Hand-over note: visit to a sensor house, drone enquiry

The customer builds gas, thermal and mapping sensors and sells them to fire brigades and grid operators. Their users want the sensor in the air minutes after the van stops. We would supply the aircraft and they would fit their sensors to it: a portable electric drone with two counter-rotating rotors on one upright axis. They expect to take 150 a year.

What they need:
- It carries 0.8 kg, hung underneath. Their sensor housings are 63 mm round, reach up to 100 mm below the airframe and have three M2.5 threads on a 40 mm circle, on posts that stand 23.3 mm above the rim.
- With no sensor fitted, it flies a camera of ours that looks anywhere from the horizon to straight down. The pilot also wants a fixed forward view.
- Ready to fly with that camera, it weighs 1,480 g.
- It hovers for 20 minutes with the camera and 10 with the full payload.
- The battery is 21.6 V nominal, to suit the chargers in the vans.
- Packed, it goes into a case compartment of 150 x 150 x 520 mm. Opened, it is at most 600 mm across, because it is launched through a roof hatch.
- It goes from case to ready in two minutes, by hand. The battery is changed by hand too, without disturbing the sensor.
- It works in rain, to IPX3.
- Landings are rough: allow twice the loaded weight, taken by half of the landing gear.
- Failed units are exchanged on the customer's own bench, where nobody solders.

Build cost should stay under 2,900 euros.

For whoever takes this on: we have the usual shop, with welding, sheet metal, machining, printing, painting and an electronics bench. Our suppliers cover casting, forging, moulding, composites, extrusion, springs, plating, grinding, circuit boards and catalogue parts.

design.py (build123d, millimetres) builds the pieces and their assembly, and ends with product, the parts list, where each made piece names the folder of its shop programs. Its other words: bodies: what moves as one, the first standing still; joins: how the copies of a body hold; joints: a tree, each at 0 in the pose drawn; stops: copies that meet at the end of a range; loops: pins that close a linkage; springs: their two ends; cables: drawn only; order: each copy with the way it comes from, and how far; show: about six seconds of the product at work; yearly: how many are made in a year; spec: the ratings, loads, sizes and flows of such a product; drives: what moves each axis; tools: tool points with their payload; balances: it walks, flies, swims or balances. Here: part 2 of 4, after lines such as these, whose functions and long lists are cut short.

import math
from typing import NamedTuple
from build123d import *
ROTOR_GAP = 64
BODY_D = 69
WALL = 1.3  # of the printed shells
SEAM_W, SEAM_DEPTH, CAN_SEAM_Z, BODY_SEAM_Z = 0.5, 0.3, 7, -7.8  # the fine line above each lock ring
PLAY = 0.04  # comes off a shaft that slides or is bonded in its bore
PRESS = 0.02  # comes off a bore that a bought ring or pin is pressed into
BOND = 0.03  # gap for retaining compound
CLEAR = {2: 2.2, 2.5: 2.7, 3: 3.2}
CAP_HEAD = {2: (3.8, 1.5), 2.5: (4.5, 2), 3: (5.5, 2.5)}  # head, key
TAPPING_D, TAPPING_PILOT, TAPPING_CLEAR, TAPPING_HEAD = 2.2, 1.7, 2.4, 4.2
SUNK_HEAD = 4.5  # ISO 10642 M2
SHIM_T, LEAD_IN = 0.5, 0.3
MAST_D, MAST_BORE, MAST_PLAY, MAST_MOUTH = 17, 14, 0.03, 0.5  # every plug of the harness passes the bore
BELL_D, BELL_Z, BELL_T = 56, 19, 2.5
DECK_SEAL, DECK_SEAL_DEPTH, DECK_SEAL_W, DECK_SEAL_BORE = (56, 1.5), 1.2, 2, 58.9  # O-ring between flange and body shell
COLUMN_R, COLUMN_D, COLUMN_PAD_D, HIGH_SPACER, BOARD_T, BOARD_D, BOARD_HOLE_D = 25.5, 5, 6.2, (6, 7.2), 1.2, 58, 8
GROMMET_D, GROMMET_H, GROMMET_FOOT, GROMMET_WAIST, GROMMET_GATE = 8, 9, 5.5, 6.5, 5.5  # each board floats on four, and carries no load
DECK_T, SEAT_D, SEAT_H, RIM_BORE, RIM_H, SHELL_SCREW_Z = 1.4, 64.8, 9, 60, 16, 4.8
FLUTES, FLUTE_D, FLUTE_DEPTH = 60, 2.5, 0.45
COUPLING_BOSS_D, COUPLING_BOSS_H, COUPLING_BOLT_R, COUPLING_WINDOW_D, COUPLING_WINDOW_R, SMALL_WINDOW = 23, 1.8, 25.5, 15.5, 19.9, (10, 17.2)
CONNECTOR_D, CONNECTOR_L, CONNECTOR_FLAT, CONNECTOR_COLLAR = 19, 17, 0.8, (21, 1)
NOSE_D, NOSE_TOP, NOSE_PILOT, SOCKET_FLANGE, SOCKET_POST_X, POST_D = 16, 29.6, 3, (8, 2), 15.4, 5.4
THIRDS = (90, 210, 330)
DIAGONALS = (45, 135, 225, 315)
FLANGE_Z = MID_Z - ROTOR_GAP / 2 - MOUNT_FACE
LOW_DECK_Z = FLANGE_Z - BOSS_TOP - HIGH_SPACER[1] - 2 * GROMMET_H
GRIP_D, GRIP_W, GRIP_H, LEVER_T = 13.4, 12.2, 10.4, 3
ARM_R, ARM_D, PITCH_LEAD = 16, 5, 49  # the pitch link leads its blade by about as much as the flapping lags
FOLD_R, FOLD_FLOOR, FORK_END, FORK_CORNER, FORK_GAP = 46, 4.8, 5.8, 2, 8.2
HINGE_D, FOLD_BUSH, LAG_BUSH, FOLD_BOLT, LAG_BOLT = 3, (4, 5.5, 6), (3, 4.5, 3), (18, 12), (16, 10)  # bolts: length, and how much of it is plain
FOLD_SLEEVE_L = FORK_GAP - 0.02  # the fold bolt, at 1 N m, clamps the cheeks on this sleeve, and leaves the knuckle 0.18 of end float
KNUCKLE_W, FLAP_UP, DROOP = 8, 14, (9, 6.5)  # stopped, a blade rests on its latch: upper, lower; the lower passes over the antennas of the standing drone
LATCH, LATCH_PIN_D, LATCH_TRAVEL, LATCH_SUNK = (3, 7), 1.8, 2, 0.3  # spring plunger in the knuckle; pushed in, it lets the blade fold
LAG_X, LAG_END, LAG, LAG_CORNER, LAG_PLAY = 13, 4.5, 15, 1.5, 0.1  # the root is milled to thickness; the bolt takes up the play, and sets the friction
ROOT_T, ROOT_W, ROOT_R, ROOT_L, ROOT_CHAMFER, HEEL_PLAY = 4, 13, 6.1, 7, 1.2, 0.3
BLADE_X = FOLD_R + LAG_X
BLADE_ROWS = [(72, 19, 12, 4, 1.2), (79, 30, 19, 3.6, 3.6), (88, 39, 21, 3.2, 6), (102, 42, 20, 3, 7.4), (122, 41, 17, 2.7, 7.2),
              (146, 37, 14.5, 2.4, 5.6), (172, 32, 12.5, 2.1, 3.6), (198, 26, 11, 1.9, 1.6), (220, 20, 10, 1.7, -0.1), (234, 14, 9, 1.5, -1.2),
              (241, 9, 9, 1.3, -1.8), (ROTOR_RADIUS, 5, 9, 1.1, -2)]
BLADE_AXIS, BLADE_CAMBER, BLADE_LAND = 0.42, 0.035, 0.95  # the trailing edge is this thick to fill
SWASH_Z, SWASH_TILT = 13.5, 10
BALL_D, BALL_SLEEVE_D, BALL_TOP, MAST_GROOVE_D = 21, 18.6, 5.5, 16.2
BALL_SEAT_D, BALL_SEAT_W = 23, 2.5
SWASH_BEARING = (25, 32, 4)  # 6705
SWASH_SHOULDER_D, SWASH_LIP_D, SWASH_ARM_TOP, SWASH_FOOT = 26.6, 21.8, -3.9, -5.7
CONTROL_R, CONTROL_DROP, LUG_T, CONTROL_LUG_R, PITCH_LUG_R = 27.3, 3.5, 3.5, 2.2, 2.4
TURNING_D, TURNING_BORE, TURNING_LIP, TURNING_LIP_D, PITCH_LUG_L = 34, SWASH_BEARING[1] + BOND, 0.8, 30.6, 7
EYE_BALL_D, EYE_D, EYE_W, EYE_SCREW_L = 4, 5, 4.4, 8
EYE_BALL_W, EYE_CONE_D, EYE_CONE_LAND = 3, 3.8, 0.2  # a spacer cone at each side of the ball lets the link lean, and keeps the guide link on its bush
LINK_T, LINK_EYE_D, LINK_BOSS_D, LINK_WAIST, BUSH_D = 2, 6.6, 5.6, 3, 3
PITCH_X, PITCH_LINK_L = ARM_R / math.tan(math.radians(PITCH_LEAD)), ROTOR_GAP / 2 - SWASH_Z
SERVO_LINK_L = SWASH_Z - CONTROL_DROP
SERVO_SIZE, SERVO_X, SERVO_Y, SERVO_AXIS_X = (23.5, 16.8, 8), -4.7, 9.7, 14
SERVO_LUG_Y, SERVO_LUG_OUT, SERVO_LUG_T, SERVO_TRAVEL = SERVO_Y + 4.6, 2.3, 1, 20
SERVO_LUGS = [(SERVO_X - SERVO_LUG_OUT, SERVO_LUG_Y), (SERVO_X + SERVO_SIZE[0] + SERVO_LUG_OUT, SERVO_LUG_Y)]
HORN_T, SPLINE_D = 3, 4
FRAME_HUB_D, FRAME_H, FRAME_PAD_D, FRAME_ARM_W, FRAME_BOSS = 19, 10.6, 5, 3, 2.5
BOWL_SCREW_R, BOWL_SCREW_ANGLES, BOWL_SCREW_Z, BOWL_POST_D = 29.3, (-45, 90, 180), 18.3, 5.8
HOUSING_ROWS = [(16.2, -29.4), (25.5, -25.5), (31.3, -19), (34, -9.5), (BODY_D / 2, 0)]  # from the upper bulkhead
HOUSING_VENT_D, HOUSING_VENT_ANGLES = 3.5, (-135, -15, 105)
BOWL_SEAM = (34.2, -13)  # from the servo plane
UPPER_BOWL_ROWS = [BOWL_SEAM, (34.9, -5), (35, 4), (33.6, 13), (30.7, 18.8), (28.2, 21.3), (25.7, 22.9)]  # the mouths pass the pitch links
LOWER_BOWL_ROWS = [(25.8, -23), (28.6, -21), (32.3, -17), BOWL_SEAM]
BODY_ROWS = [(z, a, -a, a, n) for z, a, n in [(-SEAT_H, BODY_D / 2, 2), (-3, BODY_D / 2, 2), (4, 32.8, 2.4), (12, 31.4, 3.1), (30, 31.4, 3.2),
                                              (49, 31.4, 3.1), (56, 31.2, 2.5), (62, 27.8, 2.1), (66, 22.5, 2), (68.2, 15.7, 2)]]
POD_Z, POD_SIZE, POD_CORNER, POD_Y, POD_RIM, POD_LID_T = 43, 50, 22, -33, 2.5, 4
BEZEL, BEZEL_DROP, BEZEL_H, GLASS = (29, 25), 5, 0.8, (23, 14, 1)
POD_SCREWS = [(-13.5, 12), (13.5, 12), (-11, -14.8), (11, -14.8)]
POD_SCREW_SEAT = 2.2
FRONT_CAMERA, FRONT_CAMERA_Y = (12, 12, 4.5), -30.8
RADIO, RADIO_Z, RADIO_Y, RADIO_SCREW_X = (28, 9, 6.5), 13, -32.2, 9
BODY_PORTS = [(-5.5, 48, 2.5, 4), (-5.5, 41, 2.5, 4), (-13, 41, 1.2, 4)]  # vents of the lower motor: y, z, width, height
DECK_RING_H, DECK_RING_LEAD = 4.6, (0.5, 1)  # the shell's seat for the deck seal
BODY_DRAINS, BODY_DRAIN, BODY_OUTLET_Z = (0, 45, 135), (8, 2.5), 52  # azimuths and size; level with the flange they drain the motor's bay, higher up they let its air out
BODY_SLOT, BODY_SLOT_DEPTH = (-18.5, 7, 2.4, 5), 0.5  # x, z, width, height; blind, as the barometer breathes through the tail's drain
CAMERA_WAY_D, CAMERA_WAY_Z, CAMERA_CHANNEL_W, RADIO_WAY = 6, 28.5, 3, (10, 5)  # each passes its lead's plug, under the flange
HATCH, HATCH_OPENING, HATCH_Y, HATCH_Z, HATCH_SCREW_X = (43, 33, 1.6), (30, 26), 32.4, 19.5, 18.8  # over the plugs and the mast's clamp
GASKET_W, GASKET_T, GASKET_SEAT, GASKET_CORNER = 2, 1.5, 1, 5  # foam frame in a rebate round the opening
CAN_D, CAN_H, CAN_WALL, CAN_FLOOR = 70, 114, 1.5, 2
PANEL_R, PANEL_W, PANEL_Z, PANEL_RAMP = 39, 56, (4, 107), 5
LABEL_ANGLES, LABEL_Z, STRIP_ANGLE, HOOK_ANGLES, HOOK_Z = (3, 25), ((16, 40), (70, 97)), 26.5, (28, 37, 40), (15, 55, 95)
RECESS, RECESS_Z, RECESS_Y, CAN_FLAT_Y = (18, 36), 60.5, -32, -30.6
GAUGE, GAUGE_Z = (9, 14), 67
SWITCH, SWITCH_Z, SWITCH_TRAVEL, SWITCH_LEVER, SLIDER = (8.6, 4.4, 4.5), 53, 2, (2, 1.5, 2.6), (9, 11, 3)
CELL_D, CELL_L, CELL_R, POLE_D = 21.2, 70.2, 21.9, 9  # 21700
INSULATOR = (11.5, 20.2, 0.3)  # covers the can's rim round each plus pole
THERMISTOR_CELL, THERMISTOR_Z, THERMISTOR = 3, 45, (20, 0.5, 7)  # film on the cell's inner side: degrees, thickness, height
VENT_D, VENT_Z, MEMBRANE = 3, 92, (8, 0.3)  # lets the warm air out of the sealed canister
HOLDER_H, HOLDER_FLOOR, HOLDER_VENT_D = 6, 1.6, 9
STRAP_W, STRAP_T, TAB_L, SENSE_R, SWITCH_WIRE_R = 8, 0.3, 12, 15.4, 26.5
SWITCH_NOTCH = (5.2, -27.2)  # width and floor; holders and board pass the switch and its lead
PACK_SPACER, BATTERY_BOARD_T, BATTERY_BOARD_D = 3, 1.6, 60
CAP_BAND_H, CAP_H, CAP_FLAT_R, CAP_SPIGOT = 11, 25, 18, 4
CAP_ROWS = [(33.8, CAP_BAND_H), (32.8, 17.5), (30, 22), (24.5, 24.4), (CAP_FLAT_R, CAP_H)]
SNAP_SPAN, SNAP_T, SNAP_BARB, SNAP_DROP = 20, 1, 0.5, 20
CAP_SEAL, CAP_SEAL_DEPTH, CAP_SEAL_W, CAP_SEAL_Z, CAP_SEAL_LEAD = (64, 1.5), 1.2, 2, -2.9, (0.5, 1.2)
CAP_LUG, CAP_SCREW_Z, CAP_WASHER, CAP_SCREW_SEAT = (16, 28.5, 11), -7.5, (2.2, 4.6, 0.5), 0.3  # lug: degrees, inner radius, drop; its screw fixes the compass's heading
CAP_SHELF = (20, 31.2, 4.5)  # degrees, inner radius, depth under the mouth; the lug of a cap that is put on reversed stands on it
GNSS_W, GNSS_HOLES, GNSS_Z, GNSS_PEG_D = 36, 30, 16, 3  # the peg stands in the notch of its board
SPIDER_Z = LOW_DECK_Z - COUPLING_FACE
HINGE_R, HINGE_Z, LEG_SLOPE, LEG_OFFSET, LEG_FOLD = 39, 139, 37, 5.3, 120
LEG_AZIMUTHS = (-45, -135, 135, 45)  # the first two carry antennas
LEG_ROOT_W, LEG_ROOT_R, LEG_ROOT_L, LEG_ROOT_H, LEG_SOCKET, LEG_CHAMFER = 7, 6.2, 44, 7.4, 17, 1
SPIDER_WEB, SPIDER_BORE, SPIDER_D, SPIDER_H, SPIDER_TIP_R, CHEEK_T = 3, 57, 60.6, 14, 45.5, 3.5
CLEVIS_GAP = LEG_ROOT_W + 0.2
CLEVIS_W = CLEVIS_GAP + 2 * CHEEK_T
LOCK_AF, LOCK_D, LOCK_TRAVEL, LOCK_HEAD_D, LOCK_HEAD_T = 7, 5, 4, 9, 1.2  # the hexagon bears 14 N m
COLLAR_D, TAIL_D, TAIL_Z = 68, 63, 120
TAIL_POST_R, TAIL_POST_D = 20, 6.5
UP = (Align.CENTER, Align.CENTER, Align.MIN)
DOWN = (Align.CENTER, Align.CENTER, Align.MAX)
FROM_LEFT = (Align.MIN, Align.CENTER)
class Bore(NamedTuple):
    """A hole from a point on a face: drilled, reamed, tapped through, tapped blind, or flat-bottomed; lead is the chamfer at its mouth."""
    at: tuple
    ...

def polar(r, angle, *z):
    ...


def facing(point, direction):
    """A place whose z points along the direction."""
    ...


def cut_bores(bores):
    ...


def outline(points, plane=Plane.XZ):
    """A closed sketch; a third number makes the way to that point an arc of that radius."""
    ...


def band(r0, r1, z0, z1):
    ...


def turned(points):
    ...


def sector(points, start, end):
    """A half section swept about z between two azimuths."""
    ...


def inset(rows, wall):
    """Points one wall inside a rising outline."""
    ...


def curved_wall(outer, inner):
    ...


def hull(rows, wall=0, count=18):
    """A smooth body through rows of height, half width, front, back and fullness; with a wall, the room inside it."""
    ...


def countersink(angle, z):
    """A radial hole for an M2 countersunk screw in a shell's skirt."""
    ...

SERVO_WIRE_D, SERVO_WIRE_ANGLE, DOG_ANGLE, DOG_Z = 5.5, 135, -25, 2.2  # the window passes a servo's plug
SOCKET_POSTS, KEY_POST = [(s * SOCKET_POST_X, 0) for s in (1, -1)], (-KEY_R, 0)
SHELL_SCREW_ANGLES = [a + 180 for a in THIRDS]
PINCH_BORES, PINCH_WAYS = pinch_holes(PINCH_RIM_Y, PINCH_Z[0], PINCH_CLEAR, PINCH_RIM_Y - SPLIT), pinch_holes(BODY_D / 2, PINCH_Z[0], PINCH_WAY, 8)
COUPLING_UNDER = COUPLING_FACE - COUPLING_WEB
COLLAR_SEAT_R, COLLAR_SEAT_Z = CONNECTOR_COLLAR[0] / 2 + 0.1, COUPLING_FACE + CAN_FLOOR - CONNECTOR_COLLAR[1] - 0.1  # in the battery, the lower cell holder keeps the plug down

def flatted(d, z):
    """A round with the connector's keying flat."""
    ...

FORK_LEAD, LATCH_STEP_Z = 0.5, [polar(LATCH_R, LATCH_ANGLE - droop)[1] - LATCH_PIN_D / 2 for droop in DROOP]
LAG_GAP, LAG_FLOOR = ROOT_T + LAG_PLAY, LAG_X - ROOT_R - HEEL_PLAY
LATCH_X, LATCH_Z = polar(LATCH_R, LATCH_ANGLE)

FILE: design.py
KNUCKLE_BORES = [Bore((0, KNUCKLE_W / 2, 0), (0, -1, 0), FOLD_BUSH[1] - PRESS, KNUCKLE_W, "ream", LEAD_IN),
                 Bore((LATCH_X, KNUCKLE_W / 2, LATCH_Z), (0, -1, 0), LATCH[0] + 0.05, LATCH[1] + LATCH_SUNK, "flat", LEAD_IN)]
LAG_BORE = Bore((LAG_X, 0, GRIP_H / 2), (0, 0, -1), HINGE_D, GRIP_H, "ream")
ROOT_BUSH_BORE = Bore((0, 0, ROOT_T / 2), (0, 0, -1), LAG_BUSH[1] - PRESS, ROOT_T, "ream", LEAD_IN)
# turned by LAG, a flat of the heel meets the edge of the slot's floor
HEEL_ANGLE = LAG - math.degrees(math.acos(ROOT_R / math.hypot(ROOT_R + HEEL_PLAY, KNUCKLE_W / 2)) - math.atan2(KNUCKLE_W / 2, ROOT_R + HEEL_PLAY))


def make_knuckle():
    """Its back stops the blade flapping up, its underside ends the fold."""
    r, h, end = FOLD_FLOOR - 0.03, GRIP_H / 2, LAG_X + LAG_END
    back = polar(r, 180 - FLAP_UP)
    with BuildPart() as knuckle:
        with BuildSketch(Plane.XZ) as side:
            add(outline([(0, -r), (FOLD_FLOOR, -h), (end - 1, -h), (end, 1 - h), (end, h - 1), (end - 1, h),
                         (back[0] + (h - back[1]) * math.tan(math.radians(FLAP_UP)), h), back], Plane.XY))
            Circle(r)
            with Locations((LAG_FLOOR, 0)):
                RectangleRounded(end, LAG_GAP, LAG_CORNER, align=FROM_LEFT, mode=Mode.SUBTRACT)
            chamfer(side.vertices().sort_by_distance((end, 0, 0))[:2], FORK_LEAD)
        extrude(amount=KNUCKLE_W / 2, both=True)
        cut_bores([*KNUCKLE_BORES, LAG_BORE])
    return knuckle.part


FOLD_SLEEVE_PROFILE = band(HINGE_D / 2, (FOLD_BUSH[0] - PLAY) / 2, -FOLD_SLEEVE_L / 2, FOLD_SLEEVE_L / 2)


def make_fold_sleeve():
    return turned(FOLD_SLEEVE_PROFILE)


LATCH_LIP, LATCH_COLLAR = 0.5, (2.3, 1)


def make_latch():
    """Body of the spring plunger; z = 0 is its mouth."""
    with BuildPart() as latch:
        Cylinder(LATCH[0] / 2, LATCH[1], align=DOWN)
        cut_bores([Bore((0, 0, 0), (0, 0, -1), LATCH_PIN_D + PLAY, LATCH_LIP), Bore((0, 0, -LATCH_LIP), (0, 0, -1), LATCH_COLLAR[0] + PLAY, LATCH_COLLAR[1] + LATCH_TRAVEL)])
    return latch.part


def make_latch_pin():
    r, collar_r, back = LATCH_PIN_D / 2, LATCH_COLLAR[0] / 2, -LATCH_LIP - LATCH_COLLAR[1]
    return turned([(0, back), (collar_r, back), (collar_r, -LATCH_LIP), (r, -LATCH_LIP), (r, LATCH_TRAVEL - r), (0, LATCH_TRAVEL, -r)])


def blade_stations(hand):
    """For each station: x, and along the chord y, the mean line's z and half the thickness. hand = 1 leads with +y."""
    chord_points = [(k / 7) ** 2 for k in range(8)]
    stations = [(ROOT_L, [(hand * (ROOT_W - 0.4) * (0.5 - u), 0, (ROOT_T / 2 - 0.15) * min(1, 2.4 * math.sqrt(u), 3.2 - 2.7 * u)) for u in chord_points])]
    for r, chord, pitch, thick, rise in BLADE_ROWS:
        across, up = polar(chord, pitch)
        stations.append((r - BLADE_X, [(hand * across * (BLADE_AXIS - u), rise + up * (BLADE_AXIS - u) + BLADE_CAMBER * chord * (4 * u * (1 - u) - 0.8),
                                        BLADE_LAND / 2 * min(1, 6 * math.sqrt(u)) + 1.3 * (thick - BLADE_LAND) * math.sqrt(u) * (1 - u)) for u in chord_points]))
    return stations


def blade(hand, hole=ROOT_BUSH_BORE, stock=0):
    """stock: what the moulding has on each face of the root."""
    sections = []
    for x, points in blade_stations(hand):
        around = [*[(x, y, z + t) for y, z, t in points[::-1]], *[(x, y, z - t) for y, z, t in points[1:]]]
        sections.append(Face(Wire([Edge.make_spline(around, parameters=list(range(len(around)))), Edge.make_line(around[-1], around[0])])))
    heel = polar(ROOT_R, 180 - HEEL_ANGLE)  # the two flats of the heel are the lag stops
    corner = heel[0] + (ROOT_W / 2 - heel[1]) * math.tan(math.radians(HEEL_ANGLE))
    with BuildPart() as part:
        extrude(outline([(ROOT_L, -ROOT_W / 2), (ROOT_L, ROOT_W / 2), (corner, ROOT_W / 2), heel, (heel[0], -heel[1], -ROOT_R), (corner, -ROOT_W / 2)], Plane.XY), ROOT_T / 2 + stock, both=True)
        chamfer([e for f in part.faces().filter_by(Axis.Z) for e in f.edges() if e.center().X < corner], ROOT_CHAMFER + stock)
        loft(sections)
        cut_bores([hole])
    return part.part


def make_upper_blade():
    return blade(1)


def make_lower_blade():
    return blade(-1)


# ================================================================ swashplates and links
BALL_FOOT = FRAME_H / 2 - SWASH_Z
BALL_EDGE = math.sqrt(BALL_D ** 2 - BALL_SLEEVE_D ** 2) / 2
BALL_PROFILE = [(MAST_D / 2, BALL_FOOT), (BALL_SLEEVE_D / 2, BALL_FOOT), (BALL_SLEEVE_D / 2, -BALL_EDGE), (BALL_SLEEVE_D / 2, BALL_EDGE, -BALL_D / 2),
                (BALL_SLEEVE_D / 2, BALL_TOP), (MAST_D / 2, BALL_TOP)]


def make_swash_ball():
    return turned(BALL_PROFILE)


SOCKET_R = BALL_D / 2 + 0.03
BALL_SEAT_PROFILE = [(SOCKET_R, 0), ((BALL_SEAT_D - BOND) / 2, 0), ((BALL_SEAT_D - BOND) / 2, BALL_SEAT_W),
                     (math.sqrt(SOCKET_R ** 2 - BALL_SEAT_W ** 2), BALL_SEAT_W), (SOCKET_R, 0, SOCKET_R)]


def make_ball_seat():
    with BuildPart() as seat:
        revolve(outline(band(0, (BALL_SEAT_D - BOND) / 2, 0, BALL_SEAT_W)), Axis.Z)
        Sphere(SOCKET_R, mode=Mode.SUBTRACT)
    return seat.part


CONTROL_BORES = [Bore((CONTROL_R, 0, -CONTROL_DROP), (0, -1, 0), 2, LUG_T, "tap"), Bore((0, -CONTROL_R, -CONTROL_DROP), (-1, 0, 0), 2, LUG_T, "tap")]


def make_fixed_ring():
    near, far = CONTROL_R - CONTROL_LUG_R, CONTROL_R + CONTROL_LUG_R
    with BuildPart() as ring:
        with BuildSketch(Plane.XY.offset(SWASH_FOOT)) as plan:
            Circle(SWASH_SHOULDER_D / 2)
            with PolarLocations(0, 2, -90, 180):
                Polygon((8, -7), (near, -LUG_T), (far, -LUG_T), (far, 0), (near, 0), (8, 3.5), align=None)
            fillet(plan.vertices().filter_by(lambda v: abs(math.hypot(v.X, v.Y) - SWASH_SHOULDER_D / 2) < 0.01), 3.2)
        extrude(amount=SWASH_ARM_TOP - SWASH_FOOT)
        with BuildSketch(Plane.XY.offset(SWASH_FOOT)):
            with PolarLocations(0, 2, -90, 180), Locations((CONTROL_R, -LUG_T / 2)):
                Rectangle(2 * CONTROL_LUG_R, LUG_T)
        extrude(amount=CONTROL_LUG_R - CONTROL_DROP - SWASH_FOOT)
        with Locations((0, 0, SWASH_FOOT)):
            Cylinder(SWASH_SHOULDER_D / 2, -SWASH_BEARING[2] / 2 - SWASH_FOOT, align=UP)
            Cylinder((SWASH_BEARING[0] - BOND) / 2, BALL_SEAT_W - SWASH_FOOT, align=UP)
            Cylinder(SWASH_LIP_D / 2, BALL_D, align=UP, mode=Mode.SUBTRACT)
        chamfer(ring.edges().group_by(Axis.Z)[-1].sort_by(SortBy.RADIUS)[-1], LEAD_IN)
        cut_bores([Bore((0, 0, BALL_SEAT_W), (0, 0, -1), BALL_SEAT_D, 2 * BALL_SEAT_W, "flat", LEAD_IN), *CONTROL_BORES])
    return ring.part


PITCH_LUG_X = PITCH_X - EYE_W / 2
PITCH_BORES = [Bore((s * PITCH_LUG_X, s * ARM_R, 0), (-s, 0, 0), 2, 4.2, "blind tap") for s in (1, -1)]


def make_turning_ring():
    with BuildPart() as ring:
        with BuildSketch(Plane.XY.offset(-SWASH_BEARING[2] / 2)) as plan:
            Circle(TURNING_D / 2)
            with PolarLocations(0, 2), Locations((PITCH_LUG_X, 0)):
                Rectangle(PITCH_LUG_L, ARM_R + PITCH_LUG_R, align=(Align.MAX, Align.MIN))
            fillet(plan.vertices().filter_by(lambda v: abs(math.hypot(v.X, v.Y) - TURNING_D / 2) < 0.01 and abs(v.Y) > 1), 1.6)
            Circle(TURNING_LIP_D / 2, mode=Mode.SUBTRACT)
        extrude(amount=SWASH_BEARING[2] + TURNING_LIP)
        cut_bores([Bore((0, 0, -SWASH_BEARING[2] / 2), (0, 0, 1), TURNING_BORE, SWASH_BEARING[2], "flat", LEAD_IN), *PITCH_BORES])
    return ring.part


LINK_BOSS_W = EYE_W - 0.1


def link(length, pinned):
    """A ball eye at x = length; at the origin a second one, or a long boss that turns on a bush."""
    first = LINK_BOSS_D if pinned else LINK_EYE_D
    with BuildPart() as part:
        with BuildSketch() as plan:
            Circle(first / 2)
            with Locations((length, 0)):
                Circle(LINK_EYE_D / 2)
            Rectangle(length, LINK_WAIST, align=FROM_LEFT)
            fillet(plan.vertices().filter_by(lambda v: abs(abs(v.Y) - LINK_WAIST / 2) < 0.01), 2.1)
        extrude(amount=LINK_T / 2, both=True)
        if pinned:
            Cylinder(LINK_BOSS_D / 2, LINK_BOSS_W)
        cut_bores(link_bores(length, pinned))
    return part.part


def link_bores(length, pinned):
    eyes = [Bore((x, 0, LINK_T / 2), (0, 0, -1), EYE_D + BOND, LINK_T, "ream", LEAD_IN) for x in (0, length)]
    return [Bore((0, 0, LINK_BOSS_W / 2), (0, 0, -1), BUSH_D, LINK_BOSS_W, "ream", LEAD_IN), eyes[1]] if pinned else eyes


def make_pitch_link():
    return link(PITCH_LINK_L, True)


def make_guide_link():  # its pinned end keeps the fixed ring from turning
    return link(SERVO_LINK_L, True)


def make_servo_link():
    return link(SERVO_LINK_L, False)


BUSH_PROFILE = band(1, (BUSH_D - PLAY) / 2, -EYE_W / 2, EYE_W / 2)


def make_link_bush():
    return turned(BUSH_PROFILE)


def make_eye_ball():  # with its two spacer cones
    neck, land = math.sqrt(EYE_BALL_D ** 2 - EYE_BALL_W ** 2) / 2, EYE_W / 2 - EYE_CONE_LAND
    with BuildPart() as ball:
        with BuildSketch(Plane.XZ):
            with BuildLine():
                ThreePointArc((neck, -EYE_BALL_W / 2), (EYE_BALL_D / 2, 0), (neck, EYE_BALL_W / 2))
                for s in (1, -1):
                    Polyline((neck, s * EYE_BALL_W / 2), (EYE_CONE_D / 2, s * land), (EYE_CONE_D / 2, s * EYE_W / 2), (1, s * EYE_W / 2))
                Line((1, -EYE_W / 2), (1, EYE_W / 2))
            make_face()
        revolve()
    return ball.part


def make_eye_race():
    with BuildPart() as race:
        Cylinder(EYE_D / 2, LINK_T)
        Sphere(EYE_BALL_D / 2 + 0.02, mode=Mode.SUBTRACT)
    return race.part


# ================================================================ servos
FRAME_PAD_Z, FRAME_WEB_Z = -SERVO_LUG_T / 2, -SERVO_SIZE[2] / 2 - 0.1
FRAME_LUGS = [*SERVO_LUGS, *[(-y, -x) for x, y in SERVO_LUGS]]
FRAME_PADS = [polar(BOWL_SCREW_R, a) for a in BOWL_SCREW_ANGLES]
FRAME_BORES = [*[Bore((*p, FRAME_PAD_Z), (0, 0, -1), 2, FRAME_H / 2 + FRAME_PAD_Z, "tap") for p in FRAME_LUGS],
               *[Bore((*p, FRAME_H / 2), (0, 0, -1), 2, FRAME_H, "tap") for p in FRAME_PADS],
               Bore((0, 0, FRAME_H / 2), (0, 0, -1), MAST_D, FRAME_H, "ream")]
FRAME_CROSS_BORES = [Bore(polar(FRAME_HUB_D / 2, SERVO_WIRE_ANGLE, 0), polar(-1, SERVO_WIRE_ANGLE, 0), SERVO_WIRE_D, 4),
                     Bore(polar(FRAME_HUB_D / 2 + FRAME_BOSS, DOG_ANGLE, DOG_Z), polar(-1, DOG_ANGLE, 0), 3, 2 + FRAME_BOSS, "tap")]


def make_servo_frame():
    pad_d = 2 * SERVO_LUG_OUT - 0.4
    (x0, y0), (x1, _) = SERVO_LUGS
    tray = [(0, 0), (7, 4), (9, SERVO_Y + 1), (x1, SERVO_Y + 1), (x1 + pad_d / 2, y0 - 1), (x1 + pad_d / 2, y0 + 1.5), (FRAME_PADS[1][0] + 1.5, FRAME_PADS[1][1] + 1),
            (FRAME_PADS[1][0] - 1.5, FRAME_PADS[1][1] + 1), (x0 - 1.5, y0 + 1.5), (-11, 11)]
    with BuildPart() as frame:
        with BuildSketch(Plane.XY.offset(-FRAME_H / 2)):
            Polygon(*tray, *[(-y, -x) for x, y in tray[-2:0:-1]], align=None)
        extrude(amount=FRAME_H / 2 + FRAME_WEB_Z)
        with BuildSketch(Plane.XY.offset(-FRAME_H / 2)):
            with Locations(*FRAME_LUGS):
                Circle(pad_d / 2)
            Rectangle(BOWL_SCREW_R, FRAME_ARM_W, rotation=BOWL_SCREW_ANGLES[0], align=FROM_LEFT)
        extrude(amount=FRAME_H / 2 + FRAME_PAD_Z)
        with BuildSketch():
            with Locations(polar(FRAME_BOSS / 2, DOG_ANGLE)):
                SlotCenterToCenter(FRAME_BOSS, FRAME_HUB_D, rotation=DOG_ANGLE)
            with Locations(*FRAME_PADS):
                Circle(FRAME_PAD_D / 2)
        extrude(amount=FRAME_H / 2, both=True)
        cut_bores([*FRAME_BORES, *FRAME_CROSS_BORES])
    return frame.part


def make_servo():
    with BuildPart() as servo:
        with Locations((SERVO_X, SERVO_Y, 0)):
            Box(*SERVO_SIZE, align=(Align.MIN, Align.MIN, Align.CENTER))
        with BuildSketch():
            with Locations((SERVO_X + SERVO_SIZE[0] / 2, SERVO_LUG_Y)):
                SlotCenterToCenter(SERVO_SIZE[0] + 2 * SERVO_LUG_OUT, 4.4)
            with Locations(*SERVO_LUGS):
                Circle(CLEAR[2] / 2, mode=Mode.SUBTRACT)
        extrude(amount=SERVO_LUG_T / 2, both=True)
        cut_bores([Bore((SERVO_AXIS_X, SERVO_Y, 0), (0, 1, 0), SPLINE_D + PLAY, 5)])
    return servo.part


def make_servo_horn():
    """Output shaft with its aluminium horn and horn screw."""
    with BuildPart() as horn:
        with BuildSketch(Plane.XZ.offset(-EYE_W)):
            with Locations((SERVO_AXIS_X, 0)):
                Circle(3.3)
            with Locations(((SERVO_AXIS_X + CONTROL_R) / 2, 0)):
                SlotCenterToCenter(CONTROL_R - SERVO_AXIS_X, 4.6)
        extrude(amount=-HORN_T)
        with Locations(facing((SERVO_AXIS_X, EYE_W, 0), (0, 1, 0))):
            Cylinder(3.3, SERVO_Y - 0.5 - EYE_W, align=UP)
        with Locations(facing((SERVO_AXIS_X, EYE_W - 1, 0), (0, 1, 0))):
            Cylinder(SPLINE_D / 2, SERVO_Y + 5 - EYE_W + 1, align=UP)
        cut_bores([Bore((CONTROL_R, EYE_W, 0), (0, 1, 0), 2, HORN_T)])
    return horn.part


# ================================================================ housings
def make_upper_housing():
    inner = inset(HOUSING_ROWS, WALL)
    with BuildPart() as housing:
        revolve(curved_wall(HOUSING_ROWS, [*inner[:-1], (SEAT_D / 2 - 0.8, 0)]), Axis.Z)
        revolve(outline(band(SEAT_D / 2 + 0.1, BODY_D / 2, 0, SEAT_H)), Axis.Z)
        for angle in SHELL_SCREW_ANGLES:
            countersink(angle, SHELL_SCREW_Z)
        cut_bores([*PINCH_WAYS, *[Bore(polar(BOWL_SCREW_R, a, HOUSING_ROWS[0][1]), (0, 0, 1), HOUSING_VENT_D, 15) for a in HOUSING_VENT_ANGLES]])
    return housing.part


def bowl_bores(side):
    """The screws of one bowl, their heads half sunk."""
    return [b for p in FRAME_PADS for b in (Bore((*p, side * BOWL_SCREW_Z), (0, 0, side), CAP_HEAD[2][0] + 0.3, 8), Bore((*p, side * BOWL_SCREW_Z), (0, 0, -side), CLEAR[2], 15))]


def make_upper_bowl():
    inner = inset(UPPER_BOWL_ROWS, WALL)
    with BuildPart() as bowl:
        for angle in BOWL_SCREW_ANGLES:
            with BuildSketch(Plane.XY.offset(FRAME_H / 2)):
                with Locations(Rot(0, 0, angle) * Pos(BOWL_SCREW_R, 0)):
                    Circle(BOWL_POST_D / 2)
                    Rectangle(BOWL_POST_D + 1, 2, align=FROM_LEFT)
            extrude(amount=ROTOR_GAP / 2)
        half = inset(UPPER_BOWL_ROWS, WALL / 2)
        revolve(curved_wall(half, [(10, half[0][1]), (10, half[-1][1])]), Axis.Z, mode=Mode.INTERSECT)
        revolve(curved_wall(UPPER_BOWL_ROWS, [(BOWL_SEAM[0] - WALL, BOWL_SEAM[1]), *inner[1:]]), Axis.Z)
        cut_bores(bowl_bores(1))
    return bowl.part

def make_lower_bowl():
    inner, half = inset(LOWER_BOWL_ROWS, WALL), inset(LOWER_BOWL_ROWS, WALL / 2)
    lip_r, seam = BOWL_SEAM[0] - WALL - 0.15, BOWL_SEAM[1]
    with BuildPart() as bowl:
        with BuildSketch(Plane.XY.offset(-FRAME_H / 2)):
            with Locations(*FRAME_PADS):
                Circle(BOWL_POST_D / 2)
        extrude(amount=-ROTOR_GAP / 2)
        revolve(curved_wall(half, [(r + 10, z - 15) for r, z in (half[0], half[-1])]), Axis.Z, mode=Mode.SUBTRACT)
        split(bisect_by=Plane.XY.offset(half[0][1]))
        revolve(curved_wall(LOWER_BOWL_ROWS, [*inner[:-1], (lip_r - 0.9, seam)]), Axis.Z)
        revolve(outline(band(lip_r - 0.9, lip_r, seam, seam + 1.5)), Axis.Z)
        cut_bores(bowl_bores(-1))
    return bowl.part


WINDOW_Z, DECK_TOP = POD_Z - BEZEL_DROP, FLANGE_Z - LOW_DECK_Z
HATCH_SCREWS = [(s * HATCH_SCREW_X, 0) for s in (1, -1)]
HATCH_PLANE = Plane((0, HATCH_Y, HATCH_Z), x_dir=(-1, 0, 0), z_dir=(0, 1, 0))
GASKET_SIZE = tuple(v + 2 * GASKET_W for v in HATCH_OPENING)


def make_body_shell():
    """The mast flange parts it in two: a vented and drained bay for the motor, and under that a dry one for the boards."""
    front, ring_r, ring_z = Plane.XZ.offset(-POD_Y), DECK_SEAL_BORE / 2, DECK_TOP - DECK_RING_H
    with BuildPart() as bosses:  # behind pod, radio and hatch; they pass the boards and grommets
        with BuildSketch(Plane.XZ.offset(-RADIO_Y - 0.5)):
            with Locations(*[(x, POD_Z + z) for x, z in POD_SCREWS], *[(s * RADIO_SCREW_X, RADIO_Z) for s in (1, -1)]):
                Circle(2.6)
            with Locations((0, WINDOW_Z)):
                Rectangle(FRONT_CAMERA[0] + 2 * WALL, FRONT_CAMERA[1] + 2 * WALL)
        extrude(amount=-8)
        with BuildSketch(HATCH_PLANE):
            with Locations(*HATCH_SCREWS):
                Circle(2.5)
        extrude(amount=-8)
        with BuildSketch(HATCH_PLANE):
            RectangleRounded(GASKET_SIZE[0] + 2 * WALL, GASKET_SIZE[1] + 2 * WALL, GASKET_CORNER + WALL)
        extrude(amount=-GASKET_SEAT - WALL)
        Cylinder(COLUMN_R + GROMMET_D / 2 + 0.2, 2 * POD_SIZE, align=UP, mode=Mode.SUBTRACT)
    with BuildPart() as room:
        add(hull([(-1, SEAT_D / 2 - 0.8 + WALL, -(SEAT_D / 2 - 0.8 + WALL), SEAT_D / 2 - 0.8 + WALL, 2.05), *BODY_ROWS[2:]], WALL))
        revolve(outline([(ring_r, DECK_TOP), (ring_r, ring_z + DECK_RING_LEAD[1]), (ring_r + DECK_RING_LEAD[0], ring_z), (ring_r + 1.6, ring_z),
                         (ring_r + 1.6, DECK_TOP - WALL), (BODY_D, DECK_TOP - WALL), (BODY_D, DECK_TOP)]), Axis.Z, mode=Mode.SUBTRACT)
    with BuildPart() as slot:
        with BuildSketch(front):
            with Locations(BODY_SLOT[:2]):
                Rectangle(*BODY_SLOT[2:])
        extrude(amount=-12)
        add(hull(BODY_ROWS, BODY_SLOT_DEPTH), mode=Mode.SUBTRACT)
    with BuildPart() as shell:
        add(hull(BODY_ROWS))
        with BuildPart():  # pod
            with BuildSketch(front):
                with Locations((0, POD_Z)):
                    RectangleRounded(POD_SIZE, POD_SIZE, POD_CORNER)
            pod = extrude(amount=-20)
            fillet(pod.faces().sort_by(Axis.Y)[0].edges(), POD_RIM - 0.5)
        with BuildSketch(Plane.XZ.offset(-RADIO_Y)):
            with Locations((0, RADIO_Z)):
                Rectangle(*RADIO[:2])
        extrude(amount=-6)
        with BuildSketch(HATCH_PLANE) as seat:
            RectangleRounded(*HATCH[:2], 5)
        extrude(amount=-6)
        extrude(seat.sketch, 3, mode=Mode.SUBTRACT)
        add(room.part, mode=Mode.SUBTRACT)
        add(bosses.part)
        add(slot.part, mode=Mode.SUBTRACT)
        Cylinder(SEAT_D / 2 + 0.1, SEAT_H + 1, align=DOWN, mode=Mode.SUBTRACT)
        revolve(outline(band(BODY_D / 2 - SEAM_DEPTH, BODY_D, BODY_SEAM_Z, BODY_SEAM_Z + SEAM_W)), Axis.Z, mode=Mode.SUBTRACT)
        with Locations((0, 0, POD_Z)):
            Cylinder(BODY_ROWS[-1][1] - 0.4, POD_SIZE, align=UP, mode=Mode.SUBTRACT)
        with BuildSketch(front):  # seat of the front camera, and a channel for its lead
            with Locations((0, WINDOW_Z)):
                Rectangle(FRONT_CAMERA[0] + 0.2, FRONT_CAMERA[1] + 0.2)
                Rectangle(CAMERA_CHANNEL_W, WINDOW_Z - CAMERA_WAY_Z, align=(Align.CENTER, Align.MAX))
        extrude(amount=POD_Y - FRONT_CAMERA_Y, mode=Mode.SUBTRACT)
        with BuildSketch(Plane.YZ.offset(-BODY_D / 2)):
            for y, z, w, h in BODY_PORTS:
                with Locations((y, z)):
                    SlotOverall(h, w, rotation=90)
        extrude(amount=8, mode=Mode.SUBTRACT)
        with Locations(*[Rot(0, 0, a) * Pos(BELL_D / 2, 0, z) for a in BODY_DRAINS for z in (DECK_TOP, BODY_OUTLET_Z)]):
            Box(BODY_D / 4, *BODY_DRAIN, align=(Align.MIN, Align.CENTER, Align.MIN), mode=Mode.SUBTRACT)
        with BuildSketch(front):
            with Locations((0, RADIO_Z)):
                SlotOverall(*RADIO_WAY)
        extrude(amount=-12, mode=Mode.SUBTRACT)
        with BuildSketch(HATCH_PLANE):
            RectangleRounded(*HATCH_OPENING, GASKET_CORNER - GASKET_W)
        extrude(amount=-9, mode=Mode.SUBTRACT)
        with BuildSketch(HATCH_PLANE):
            RectangleRounded(GASKET_SIZE[0] + 0.2, GASKET_SIZE[1] + 0.2, GASKET_CORNER)
        extrude(amount=-GASKET_SEAT, mode=Mode.SUBTRACT)
        for angle in SHELL_SCREW_ANGLES:
            countersink(angle, -SHELL_SCREW_Z)
        cut_bores([*[Bore((x, POD_Y, POD_Z + z), (0, 1, 0), TAPPING_PILOT, 8) for x, z in POD_SCREWS],
                   *[Bore((s * RADIO_SCREW_X, RADIO_Y, RADIO_Z), (0, 1, 0), TAPPING_PILOT, 6) for s in (1, -1)],
                   *[Bore((x, HATCH_Y, HATCH_Z), (0, -1, 0), TAPPING_PILOT, 9) for x, _ in HATCH_SCREWS], Bore((0, POD_Y, CAMERA_WAY_Z), (0, 1, 0), CAMERA_WAY_D, 8)])
    return shell.part


def make_hatch_gasket():
    with BuildPart() as gasket:
        with BuildSketch():
            RectangleRounded(*GASKET_SIZE, GASKET_CORNER)
            RectangleRounded(*HATCH_OPENING, GASKET_CORNER - GASKET_W, mode=Mode.SUBTRACT)
        extrude(amount=GASKET_T)
    return gasket.part


def make_hatch():
    with BuildPart() as hatch:
        with BuildSketch():
            RectangleRounded(HATCH[0] - 0.4, HATCH[1] - 0.4, 5)
        extrude(amount=HATCH[2])
        cut_bores([Bore((*p, 0), (0, 0, 1), TAPPING_CLEAR, HATCH[2]) for p in HATCH_SCREWS])
    return hatch.part


GLASS_Z = POD_LID_T + BEZEL_H - GLASS[2] - 0.7


def make_pod_lid():
    """z points out of the body, y up."""
    with BuildPart() as lid:
        with BuildSketch():
            RectangleRounded(POD_SIZE - 2 * POD_RIM, POD_SIZE - 2 * POD_RIM, POD_CORNER - POD_RIM)
        extrude(amount=POD_LID_T)
        fillet(lid.faces().sort_by(Axis.Z)[-1].edges(), POD_LID_T - 1)
        with BuildSketch():
            with Locations((0, -BEZEL_DROP)):
                RectangleRounded(*BEZEL, 2.5)
        extrude(amount=POD_LID_T + BEZEL_H)
        with Locations((0, -BEZEL_DROP, 0)):
            Box(FRONT_CAMERA[0] + 0.6, FRONT_CAMERA[1] + 0.6, POD_LID_T, align=UP, mode=Mode.SUBTRACT)
        with Locations((0, -BEZEL_DROP, GLASS_Z)):
            Box(GLASS[0] + 0.2, GLASS[1] + 0.2, POD_LID_T, align=UP, mode=Mode.SUBTRACT)
        cut_bores([b for p in POD_SCREWS for b in (Bore((*p, 0), (0, 0, 1), TAPPING_CLEAR, POD_LID_T), Bore((*p, POD_SCREW_SEAT), (0, 0, 1), TAPPING_HEAD + 0.3, POD_LID_T))])
    return lid.part


def make_front_camera():
    with BuildPart() as camera:
        Box(*FRONT_CAMERA[:2], 2.5, align=UP)
        Cylinder(4, FRONT_CAMERA[2], align=UP)
    return camera.part


RADIO_EAR_T = 2


def make_radio():
    """Link module; an antenna socket at each end."""
    with BuildPart() as radio:
        Box(*RADIO, align=UP)
        fillet(radio.faces().sort_by(Axis.Z)[-1].edges(), 1)
        with Locations(facing((0, 0, RADIO[2] / 2), (1, 0, 0))):
            Cylinder(2, RADIO[0] + 5)
        cut_bores([b for s in (1, -1) for b in (Bore((s * RADIO_SCREW_X, 0, 0), (0, 0, 1), TAPPING_CLEAR, RADIO[2]),
                                                Bore((s * RADIO_SCREW_X, 0, RADIO_EAR_T), (0, 0, 1), TAPPING_HEAD + 0.3, RADIO[2]))])
    return radio.part


# ================================================================ boards
PACK_SCREWS = [polar(COUPLING_BOLT_R, a) for a in THIRDS]
# where the leads meet the boards
CELL_PADS, SENSE_PADS = [polar(CELL_R, a) for a in (0, 300)], [polar(SENSE_R, 30 + 60 * k) for k in range(5)]
PACK_PADS, SWITCH_PLUG, RECEIVER_PLUG, DATA_PLUG = [(7.3, 0), (-7.3, 0)], (0, -22.8), (-21, 7), (0, 10.5)
THERMISTOR_PAD, NOTCH = polar(9, 130), (10, 11)
# the mouths of the sockets: the payload's faces down through the lower bulkhead, and all others but the rim plugs face the hatch or stand behind it
PACK_PLUG, LINK_PLUG, SERVICE_PLUG, MAST_PLUGS = (7.5, 15), (-3.9, 24.5), (9.5, 24.5), [(-9.2, 22.5), (-2.2, 22.5), (-5.5, 16.5)]
PAYLOAD_PLUG, RIM_PLUGS, PLUG_H, UPRIGHT_PLUG_H, LEAD_HOLE_D = (0, -14), [(4.5, -21.5), (-4.5, -21.5)], 1.5, 4.3, 3


def floating_board(notched):
    """A grommet is pushed in at each of four gates."""
    with BuildPart() as part:
        with BuildSketch():
            Circle(BOARD_D / 2)
            with PolarLocations(COLUMN_R, 4, DIAGONALS[0]):
                Circle(GROMMET_WAIST / 2, mode=Mode.SUBTRACT)
                Rectangle(GROMMET_D, GROMMET_GATE, align=FROM_LEFT, mode=Mode.SUBTRACT)
            if notched:
                with Locations((0, -BOARD_D / 2)):
                    RectangleRounded(*NOTCH, 1.5, mode=Mode.SUBTRACT)
        extrude(amount=BOARD_T)
    return part.part


def make_flight_board():
    return floating_board(notched=False)


def make_power_board():
    return floating_board(notched=True)


def switch_notch():
    with Locations((0, SWITCH_NOTCH[1])):
        RectangleRounded(SWITCH_NOTCH[0], CAN_D / 4, 1, align=(Align.CENTER, Align.MAX), mode=Mode.SUBTRACT)


def make_battery_board():
    with BuildPart() as part:
        with BuildSketch():
            Circle(BATTERY_BOARD_D / 2)
            switch_notch()
            Circle(BOARD_HOLE_D / 2, mode=Mode.SUBTRACT)
            with Locations(*PACK_SCREWS):
                Circle(TAPPING_CLEAR / 2, mode=Mode.SUBTRACT)
            with Locations(*CELL_PADS, *PACK_PADS):
                Circle(LEAD_HOLE_D / 2, mode=Mode.SUBTRACT)
        extrude(amount=BATTERY_BOARD_T)
    return part.part


def make_grommet():
    with BuildPart() as grommet:
        revolve(outline(band(COLUMN_D / 2, GROMMET_D / 2, 0, GROMMET_H)), Axis.Z)
        revolve(outline(band(GROMMET_WAIST / 2, GROMMET_D, GROMMET_FOOT, GROMMET_FOOT + BOARD_T)), Axis.Z, mode=Mode.SUBTRACT)
    return grommet.part


# ================================================================ battery
CAN_R, CAN_BORE_R = CAN_D / 2, CAN_D / 2 - CAN_WALL
POCKET_TOP, LEDGE_Z = PANEL_Z[1] - 2.2, CAN_H - SNAP_DROP


def make_canister():
    z0, z1 = PANEL_Z
    room_r = PANEL_R - WALL
    with BuildPart() as can:
        revolve(outline([(0, 0), (CAN_R - 0.6, 0), (CAN_R, 0.6), (CAN_R, CAN_H), (0, CAN_H)]), Axis.Z)
        revolve(outline([(CAN_R, CAN_SEAM_Z), (CAN_R - SEAM_DEPTH, CAN_SEAM_Z), (CAN_R, CAN_SEAM_Z + SEAM_W)]), Axis.Z, mode=Mode.SUBTRACT)
        with BuildPart():  # the two side panels
            revolve(outline([(CAN_R - 1, z0 - 1), (PANEL_R, z0 + PANEL_RAMP - 1), (PANEL_R, z1 - PANEL_RAMP + 1), (CAN_R - 1, z1 + 1)]), Axis.Z)
            Box(3 * PANEL_R, PANEL_W, CAN_H, align=UP, mode=Mode.INTERSECT)
        with BuildPart(mode=Mode.SUBTRACT):
            revolve(outline([(CAN_BORE_R - 1, z0 + 1), (room_r, z0 + PANEL_RAMP + 1), (room_r, POCKET_TOP - 4), (CAN_BORE_R - 1, POCKET_TOP + 1)]), Axis.Z)
            Box(3 * PANEL_R, PANEL_W - 2 * WALL, CAN_H, align=UP, mode=Mode.INTERSECT)
        for side in (0, 180):
            r0, r1, end = CAN_BORE_R - 0.5, room_r + 0.2, side + SNAP_SPAN / 2
            # ledge for the cap's barb, and a stop; with the cap's screw out, a twist the other way frees it
            add(sector([(r0, LEDGE_Z), (CAN_BORE_R + SNAP_BARB + 0.05, LEDGE_Z), (r1, LEDGE_Z - 4), (r1, POCKET_TOP - 3.5), (r0, POCKET_TOP + 1.5)], end - SNAP_SPAN, end + 3))
            add(sector([(r0, LEDGE_Z + 1), (r0, LEDGE_Z - 2.5), (r1, LEDGE_Z - 7.5), (r1, LEDGE_Z + 1)], end + 0.5, end + 3))
            for low, high in LABEL_Z:
                add(sector([(PANEL_R - 0.5, low), (PANEL_R + 1, low), (PANEL_R + 1, high + 1), (PANEL_R - 0.5, high - 0.5)], side + LABEL_ANGLES[0], side + LABEL_ANGLES[1]), mode=Mode.SUBTRACT)
            add(sector(band(PANEL_R - 0.4, PANEL_R + 1, z0, z1), side + STRIP_ANGLE - 0.5, side + STRIP_ANGLE + 0.5), mode=Mode.SUBTRACT)
            for z in HOOK_Z:  # strap hooks
                add(sector([(PANEL_R - 0.5, z - 1.3), (PANEL_R + 0.8, z), (PANEL_R + 0.8, z + 0.8), (PANEL_R - 0.5, z + 0.8)], side + HOOK_ANGLES[0], side + HOOK_ANGLES[1]))
                add(sector([(PANEL_R - 0.5, z - 1.3), (PANEL_R + 0.8, z), (PANEL_R + 0.8, z + 3.5), (PANEL_R - 0.5, z + 3.5)], side + HOOK_ANGLES[1], side + HOOK_ANGLES[2]))
        revolve(outline([(0, CAN_FLOOR), (CAN_BORE_R, CAN_FLOOR), (CAN_BORE_R, CAN_H - CAP_SEAL_LEAD[1]), (CAN_BORE_R + CAP_SEAL_LEAD[0], CAN_H), (0, CAN_H)]), Axis.Z, mode=Mode.SUBTRACT)
        span, shelf_r, shelf_z = CAP_SHELF[0], CAP_SHELF[1], CAN_H - CAP_SHELF[2]
        add(sector([(shelf_r, shelf_z), (shelf_r, shelf_z - 1.5), (CAN_BORE_R + 0.3, shelf_z - 5), (CAN_BORE_R + 0.3, shelf_z)], 270 - span / 2, 270 + span / 2))
        with BuildSketch(Plane.XY.offset(CAN_FLOOR)):  # flat behind the switch; it keys the cell holders
            Circle(CAN_BORE_R + 0.5)
            with Locations((0, CAN_FLAT_Y)):
                Rectangle(CAN_D, CAN_D, align=(Align.CENTER, Align.MAX), mode=Mode.INTERSECT)
        extrude(amount=RECESS_Z + RECESS[1] / 2)
        with BuildPart(mode=Mode.SUBTRACT):
            with BuildSketch(Plane.XZ.offset(-RECESS_Y)):
                with Locations((0, RECESS_Z)):
                    RectangleRounded(*RECESS, 2)
            extrude(amount=5)
            roof = RECESS_Z + RECESS[1] / 2  # it slopes
            extrude(outline([(RECESS_Y, roof - CAN_R - RECESS_Y), (RECESS_Y, roof), (-CAN_R, roof)], Plane.YZ), RECESS[0], both=True, mode=Mode.SUBTRACT)
        with BuildSketch(Plane.XZ.offset(-RECESS_Y)):
            with Locations((0, GAUGE_Z)):
                RectangleRounded(*GAUGE, 1)
        extrude(amount=-0.3, mode=Mode.SUBTRACT)
        with Locations((0, RECESS_Y, SWITCH_Z)):
            Box(SWITCH[1] + 0.2, 4, SWITCH[0] + 0.2, mode=Mode.SUBTRACT)
        cut_bores([Bore((0, 0, 0), (0, 0, 1), COUPLING_BOSS_D + 0.2, CAN_FLOOR), *[Bore((*p, 0), (0, 0, 1), TAPPING_CLEAR, CAN_FLOOR) for p in PACK_SCREWS],
                   Bore((0, CAN_R, VENT_Z), (0, -1, 0), MEMBRANE[0] + 0.4, MEMBRANE[1]), Bore((0, CAN_R, VENT_Z), (0, -1, 0), VENT_D, 2 * CAN_WALL),
                   *[Bore((0, CAN_R, CAN_H + CAP_SCREW_Z), (0, -1, 0), d, depth) for d, depth in ((CAP_WASHER[1] + 0.4, CAP_SCREW_SEAT), (TAPPING_CLEAR, 2 * CAN_WALL))]])
    return can.part


GNSS_SCREWS = [(x * GNSS_HOLES / 2, y * GNSS_HOLES / 2) for x in (1, -1) for y in (1, -1)]
GNSS_PEG, GNSS_T = (0, GNSS_W / 2), 1.6


def make_cap():
    spigot_r, bore_r, catch = CAN_BORE_R - 0.12, CAN_BORE_R - 2.3, -SNAP_DROP - 0.1
    inner = [(bore_r, CAP_BAND_H - 0.3), *inset(CAP_ROWS, CAN_WALL)[1:-1], (CAP_FLAT_R, CAP_H - CAN_WALL)]
    with BuildPart() as cap:
        with BuildSketch(Plane.XZ):
            with BuildLine():
                Polyline(inner[0], (bore_r, -CAP_SPIGOT), (spigot_r - 0.3, -CAP_SPIGOT), (spigot_r, 0.3 - CAP_SPIGOT), (spigot_r, 0), (CAN_R - 0.4, 0), (CAN_R, 0.4),
                         (CAP_ROWS[0][0] + 0.3, CAP_BAND_H), CAP_ROWS[0])
                Spline(*CAP_ROWS)
                Polyline(CAP_ROWS[-1], (0, CAP_H), (0, CAP_H - CAN_WALL), inner[-1])
                Spline(*inner)
            make_face()
        revolve(axis=Axis.Z)
        revolve(outline(band(CAN_BORE_R - CAP_SEAL_DEPTH, CAN_R, CAP_SEAL_Z, CAP_SEAL_Z + CAP_SEAL_W)), Axis.Z, mode=Mode.SUBTRACT)
        lean = math.degrees(math.atan((CAN_R - CAP_ROWS[0][0] - 0.3) / CAP_BAND_H))
        with PolarLocations(CAN_R + FLUTE_D / 2 - FLUTE_DEPTH, FLUTES), Locations(Rot(0, -lean, 0) * Pos(0, 0, -0.2)):
            Cylinder(FLUTE_D / 2, CAP_BAND_H + 0.1, align=UP, mode=Mode.SUBTRACT)
        for side in (0, 180):  # snap tabs
            r = spigot_r - 0.3
            add(sector([(r - SNAP_T, -CAP_SPIGOT), (r - SNAP_T, catch - 3.5), (r, catch - 3.5), (CAN_BORE_R + SNAP_BARB, catch - 0.8),
                        (CAN_BORE_R + SNAP_BARB, catch), (r, catch), (r, -CAP_SPIGOT)], side - SNAP_SPAN / 2, side + SNAP_SPAN / 2))
        span, lug_r, drop = CAP_LUG
        add(sector([(lug_r, -CAP_SPIGOT), (lug_r, -drop), (spigot_r - 0.5, -drop), (spigot_r, 0.5 - drop), (spigot_r, 0.5 - CAP_SPIGOT), (bore_r + 0.3, 0.5 - CAP_SPIGOT), (bore_r + 0.3, 0)],
                   90 - span / 2, 90 + span / 2))
        with BuildSketch(Plane.XY.offset(GNSS_Z)):
            with Locations(*GNSS_SCREWS):
                Circle(2.5)
        extrude(amount=CAP_H - GNSS_Z - 1.1)
        with Locations((*GNSS_PEG, GNSS_Z - GNSS_T)):
            Cylinder(GNSS_PEG_D / 2, CAP_H - GNSS_Z + GNSS_T - 1.1, align=UP)
        cut_bores([*[Bore((*p, GNSS_Z), (0, 0, 1), TAPPING_PILOT, 6) for p in GNSS_SCREWS], Bore((0, CAN_BORE_R, CAP_SCREW_Z), (0, -1, 0), TAPPING_PILOT, 6)])
    return cap.part


def make_gnss():
    """Receiver and compass under a ceramic patch; z = 0 is the top of its board."""
    with BuildPart() as gnss:
        Box(GNSS_W, GNSS_W, GNSS_T, align=DOWN)
        Box(24, 24, 5, align=UP)
        Box(17, 17, 4, align=DOWN)
        cut_bores([*[Bore((*p, 0), (0, 0, -1), TAPPING_CLEAR, GNSS_T) for p in GNSS_SCREWS], Bore((*GNSS_PEG, 0), (0, 0, -1), GNSS_PEG_D + 0.6, GNSS_T)])
    return gnss.part


STRAP_R = CELL_R * math.cos(math.radians(30))


def make_cell_holder():
    with BuildPart() as holder:
        with BuildSketch():
            Circle(CAN_BORE_R - 0.15)
            with Locations((0, CAN_FLAT_Y + 0.15)):
                Rectangle(CAN_D, CAN_D, align=(Align.CENTER, Align.MAX), mode=Mode.SUBTRACT)
            add(flatted(CONNECTOR_D + 0.4, 0), mode=Mode.SUBTRACT)
            switch_notch()
            with PolarLocations(CELL_R, 6):
                Circle(HOLDER_VENT_D / 2, mode=Mode.SUBTRACT)
            with PolarLocations(SENSE_R, 6, 30):
                Circle(1, mode=Mode.SUBTRACT)
            with PolarLocations(SWITCH_WIRE_R + 0.5, 3, 30):
                Circle(2, mode=Mode.SUBTRACT)
        extrude(amount=HOLDER_H)
        with BuildSketch(Plane.XY.offset(HOLDER_FLOOR)):
            with PolarLocations(CELL_R, 6):
                Circle(CELL_D / 2 + 0.1)
        extrude(amount=HOLDER_H, mode=Mode.SUBTRACT)
        with BuildSketch(Plane.XY.offset(HOLDER_FLOOR - STRAP_T - 0.1)):  # channels for the straps
            with PolarLocations(STRAP_R, 6, 30):
                Rectangle(STRAP_W + 0.4, CELL_R)
        extrude(amount=HOLDER_H, mode=Mode.SUBTRACT)
        cut_bores([Bore((*p, 0), (0, 0, 1), TAPPING_PILOT, HOLDER_H) for p in PACK_SCREWS])
    return holder.part


def strip(length):
    with BuildPart() as part:
        with BuildSketch():
            SlotOverall(length, STRAP_W)
        extrude(amount=STRAP_T)
    return part.part


def make_cell_strap():
    return strip(CELL_R + STRAP_W)


def make_cell_tab():
    return strip(TAB_L)


def make_cell():
    """The plus pole stands as high as the insulator that lies round it."""
    r, end, rim = CELL_D / 2, CELL_L / 2, CELL_L / 2 - INSULATOR[2]
    return turned([(0, -end), (r - 0.5, -end), (r, 0.5 - end), (r, rim - 0.5), (r - 0.5, rim), (7, rim), (7, rim - 0.5), (POLE_D / 2, rim - 0.5), (POLE_D / 2, end), (0, end)])


def make_thermistor():
    span, thickness, height = THERMISTOR
    return sector(band(CELL_D / 2, CELL_D / 2 + thickness, 0, height), 180 - span / 2, 180 + span / 2)


def make_switch():
    """z = 0 is the underside of its flange; the lever slides along x."""
    with BuildPart() as switch:
        Box(*SWITCH, align=DOWN)
        Box(SWITCH[0] + 3, SWITCH[1] + 2.4, 0.4, align=UP)
        with Locations(*[(x, 0, -SWITCH[2]) for x in (-2, 0, 2)]):
            Box(0.6, 0.4, 1.5, align=DOWN)
        Box(SWITCH_LEVER[0] + SWITCH_TRAVEL, SWITCH_LEVER[1] + 0.1, 3, mode=Mode.SUBTRACT)
    return switch.part


def make_switch_lever():
    with BuildPart() as lever:
        with Locations((0, 0, -1.45)):
            Box(*SWITCH_LEVER[:2], SWITCH_LEVER[2] + 1.45, align=UP)
    return lever.part


def make_slider():
    with BuildPart() as slider:
        with BuildSketch(Plane.XY.offset(0.7)):
            RectangleRounded(*SLIDER[:2], 2.5)
        extrude(amount=SLIDER[2])
        chamfer(slider.faces().sort_by(Axis.Z)[-1].edges(), 0.6)
        Box(SWITCH_LEVER[0] + 0.1, SWITCH_LEVER[1] + 0.1, SWITCH_LEVER[2], align=UP, mode=Mode.SUBTRACT)
    return slider.part


def make_socket():
    """Its leads are potted in."""
    with BuildPart() as socket:
        extrude(flatted(NOSE_D, RIM_H), NOSE_TOP - RIM_H)
        chamfer(socket.faces().sort_by(Axis.Z)[-1].edges(), LEAD_IN)
        with BuildSketch(Plane.XY.offset(RIM_H)):
            SlotCenterToCenter(2 * SOCKET_POST_X, SOCKET_FLANGE[0])
        extrude(amount=SOCKET_FLANGE[1])
        with Locations(*[(*p, RIM_H + SOCKET_FLANGE[1]) for p in SOCKET_POSTS]):
            CounterSinkHole(CLEAR[2] / 2, SUNK_HEAD / 2, SOCKET_FLANGE[1], 90)
    return socket.part


def make_plug():
    """Its round mouth pilots the socket's nose; the flat lets it home at one angle only."""
    with BuildPart() as plug:
        extrude(flatted(CONNECTOR_D - PLAY, COUPLING_UNDER), CONNECTOR_L)
        chamfer(plug.faces().sort_by(Axis.Z)[0].edges().filter_by(GeomType.CIRCLE), LEAD_IN)
        with Locations((0, 0, COLLAR_SEAT_Z)):
            Cylinder(CONNECTOR_COLLAR[0] / 2, CONNECTOR_COLLAR[1], align=UP)
        extrude(flatted(NOSE_D + 0.2, COUPLING_UNDER), NOSE_TOP + 0.3 - COUPLING_UNDER, mode=Mode.SUBTRACT)
        cut_bores([Bore((0, 0, COUPLING_UNDER), (0, 0, 1), NOSE_D + 0.2, NOSE_PILOT, lead=LEAD_IN)])
    return plug.part


# ================================================================ collar and legs
HINGE_DROP = HINGE_Z - SPIDER_Z
SPIDER_TURN = LEG_AZIMUTHS[-1]
CLEVIS_FLOOR = HINGE_R - LEG_ROOT_R
SPIDER_NOSE = [(SPIDER_TIP_R - 3.5, LEG_ROOT_R), (SPIDER_TIP_R, LEG_ROOT_R - 3.5)]  # round the hinge
SPIDER_PROFILE = [(COUPLING_BOSS_D / 2, 0), (COLLAR_D / 2 + 1, 0), *[(r, HINGE_DROP + z) for r, z in SPIDER_NOSE], *[(r, HINGE_DROP - z) for r, z in SPIDER_NOSE[::-1]],
                  (COLLAR_D / 2 + 3, -SPIDER_H), (SPIDER_BORE / 2, -SPIDER_H), (SPIDER_BORE / 2, -SPIDER_WEB), (COUPLING_BOSS_D / 2, -SPIDER_WEB)]
SPIDER_BORES = [*[Bore(polar(COUPLING_BOLT_R, a - SPIDER_TURN, 0), (0, 0, -1), 2.5, SPIDER_WEB, "tap") for a in THIRDS],
                *[Bore(polar(TAIL_POST_R, a + 180 - SPIDER_TURN, 0), (0, 0, -1), CLEAR[2.5], SPIDER_WEB) for a in THIRDS],
                *[Bore(polar(COUPLING_WINDOW_R, 60 * k - SPIDER_TURN, 0), (0, 0, -1), COUPLING_WINDOW_D, SPIDER_WEB) for k in range(6)]]
HINGE_BORES = [Bore(tuple((Rot(0, 0, a) * Pos(HINGE_R, -CLEVIS_W / 2, HINGE_DROP)).position), polar(1, a + 90, 0), d, depth, kind)
               for d, depth, kind in ((LOCK_AF, CHEEK_T + 0.3, "drill"), (LOCK_D, CLEVIS_W, "ream")) for a in (0, 90, 180, 270)]


def make_spider():
    """Four clevises on a ring; one cheek of each has the lock's hexagon."""
    with BuildPart() as spider:
        revolve(outline(SPIDER_PROFILE), Axis.Z)
        with BuildSketch() as plan:
            Circle(SPIDER_D / 2)
            for angle in (0, 90):
                Rectangle(2 * SPIDER_TIP_R + 2, CLEVIS_W, rotation=angle)
            fillet(plan.vertices().filter_by(lambda v: abs(math.hypot(v.X, v.Y) - SPIDER_D / 2) < 0.01), 1.6)
            with PolarLocations(CLEVIS_FLOOR, 4):
                RectangleRounded(20, CLEVIS_GAP, 1.5, align=FROM_LEFT, mode=Mode.SUBTRACT)
        extrude(amount=-SPIDER_H, mode=Mode.INTERSECT)
        cut_bores([*SPIDER_BORES, *HINGE_BORES])
        for angle in (0, 90, 180, 270):
            with BuildSketch(Plane.XZ.rotated((0, 0, angle))):
                with Locations((HINGE_R, HINGE_DROP)):
                    RegularPolygon(LOCK_AF / 2 + 0.01, 6, major_radius=False)
            extrude(amount=CLEVIS_W / 2, mode=Mode.SUBTRACT)
    return spider.part
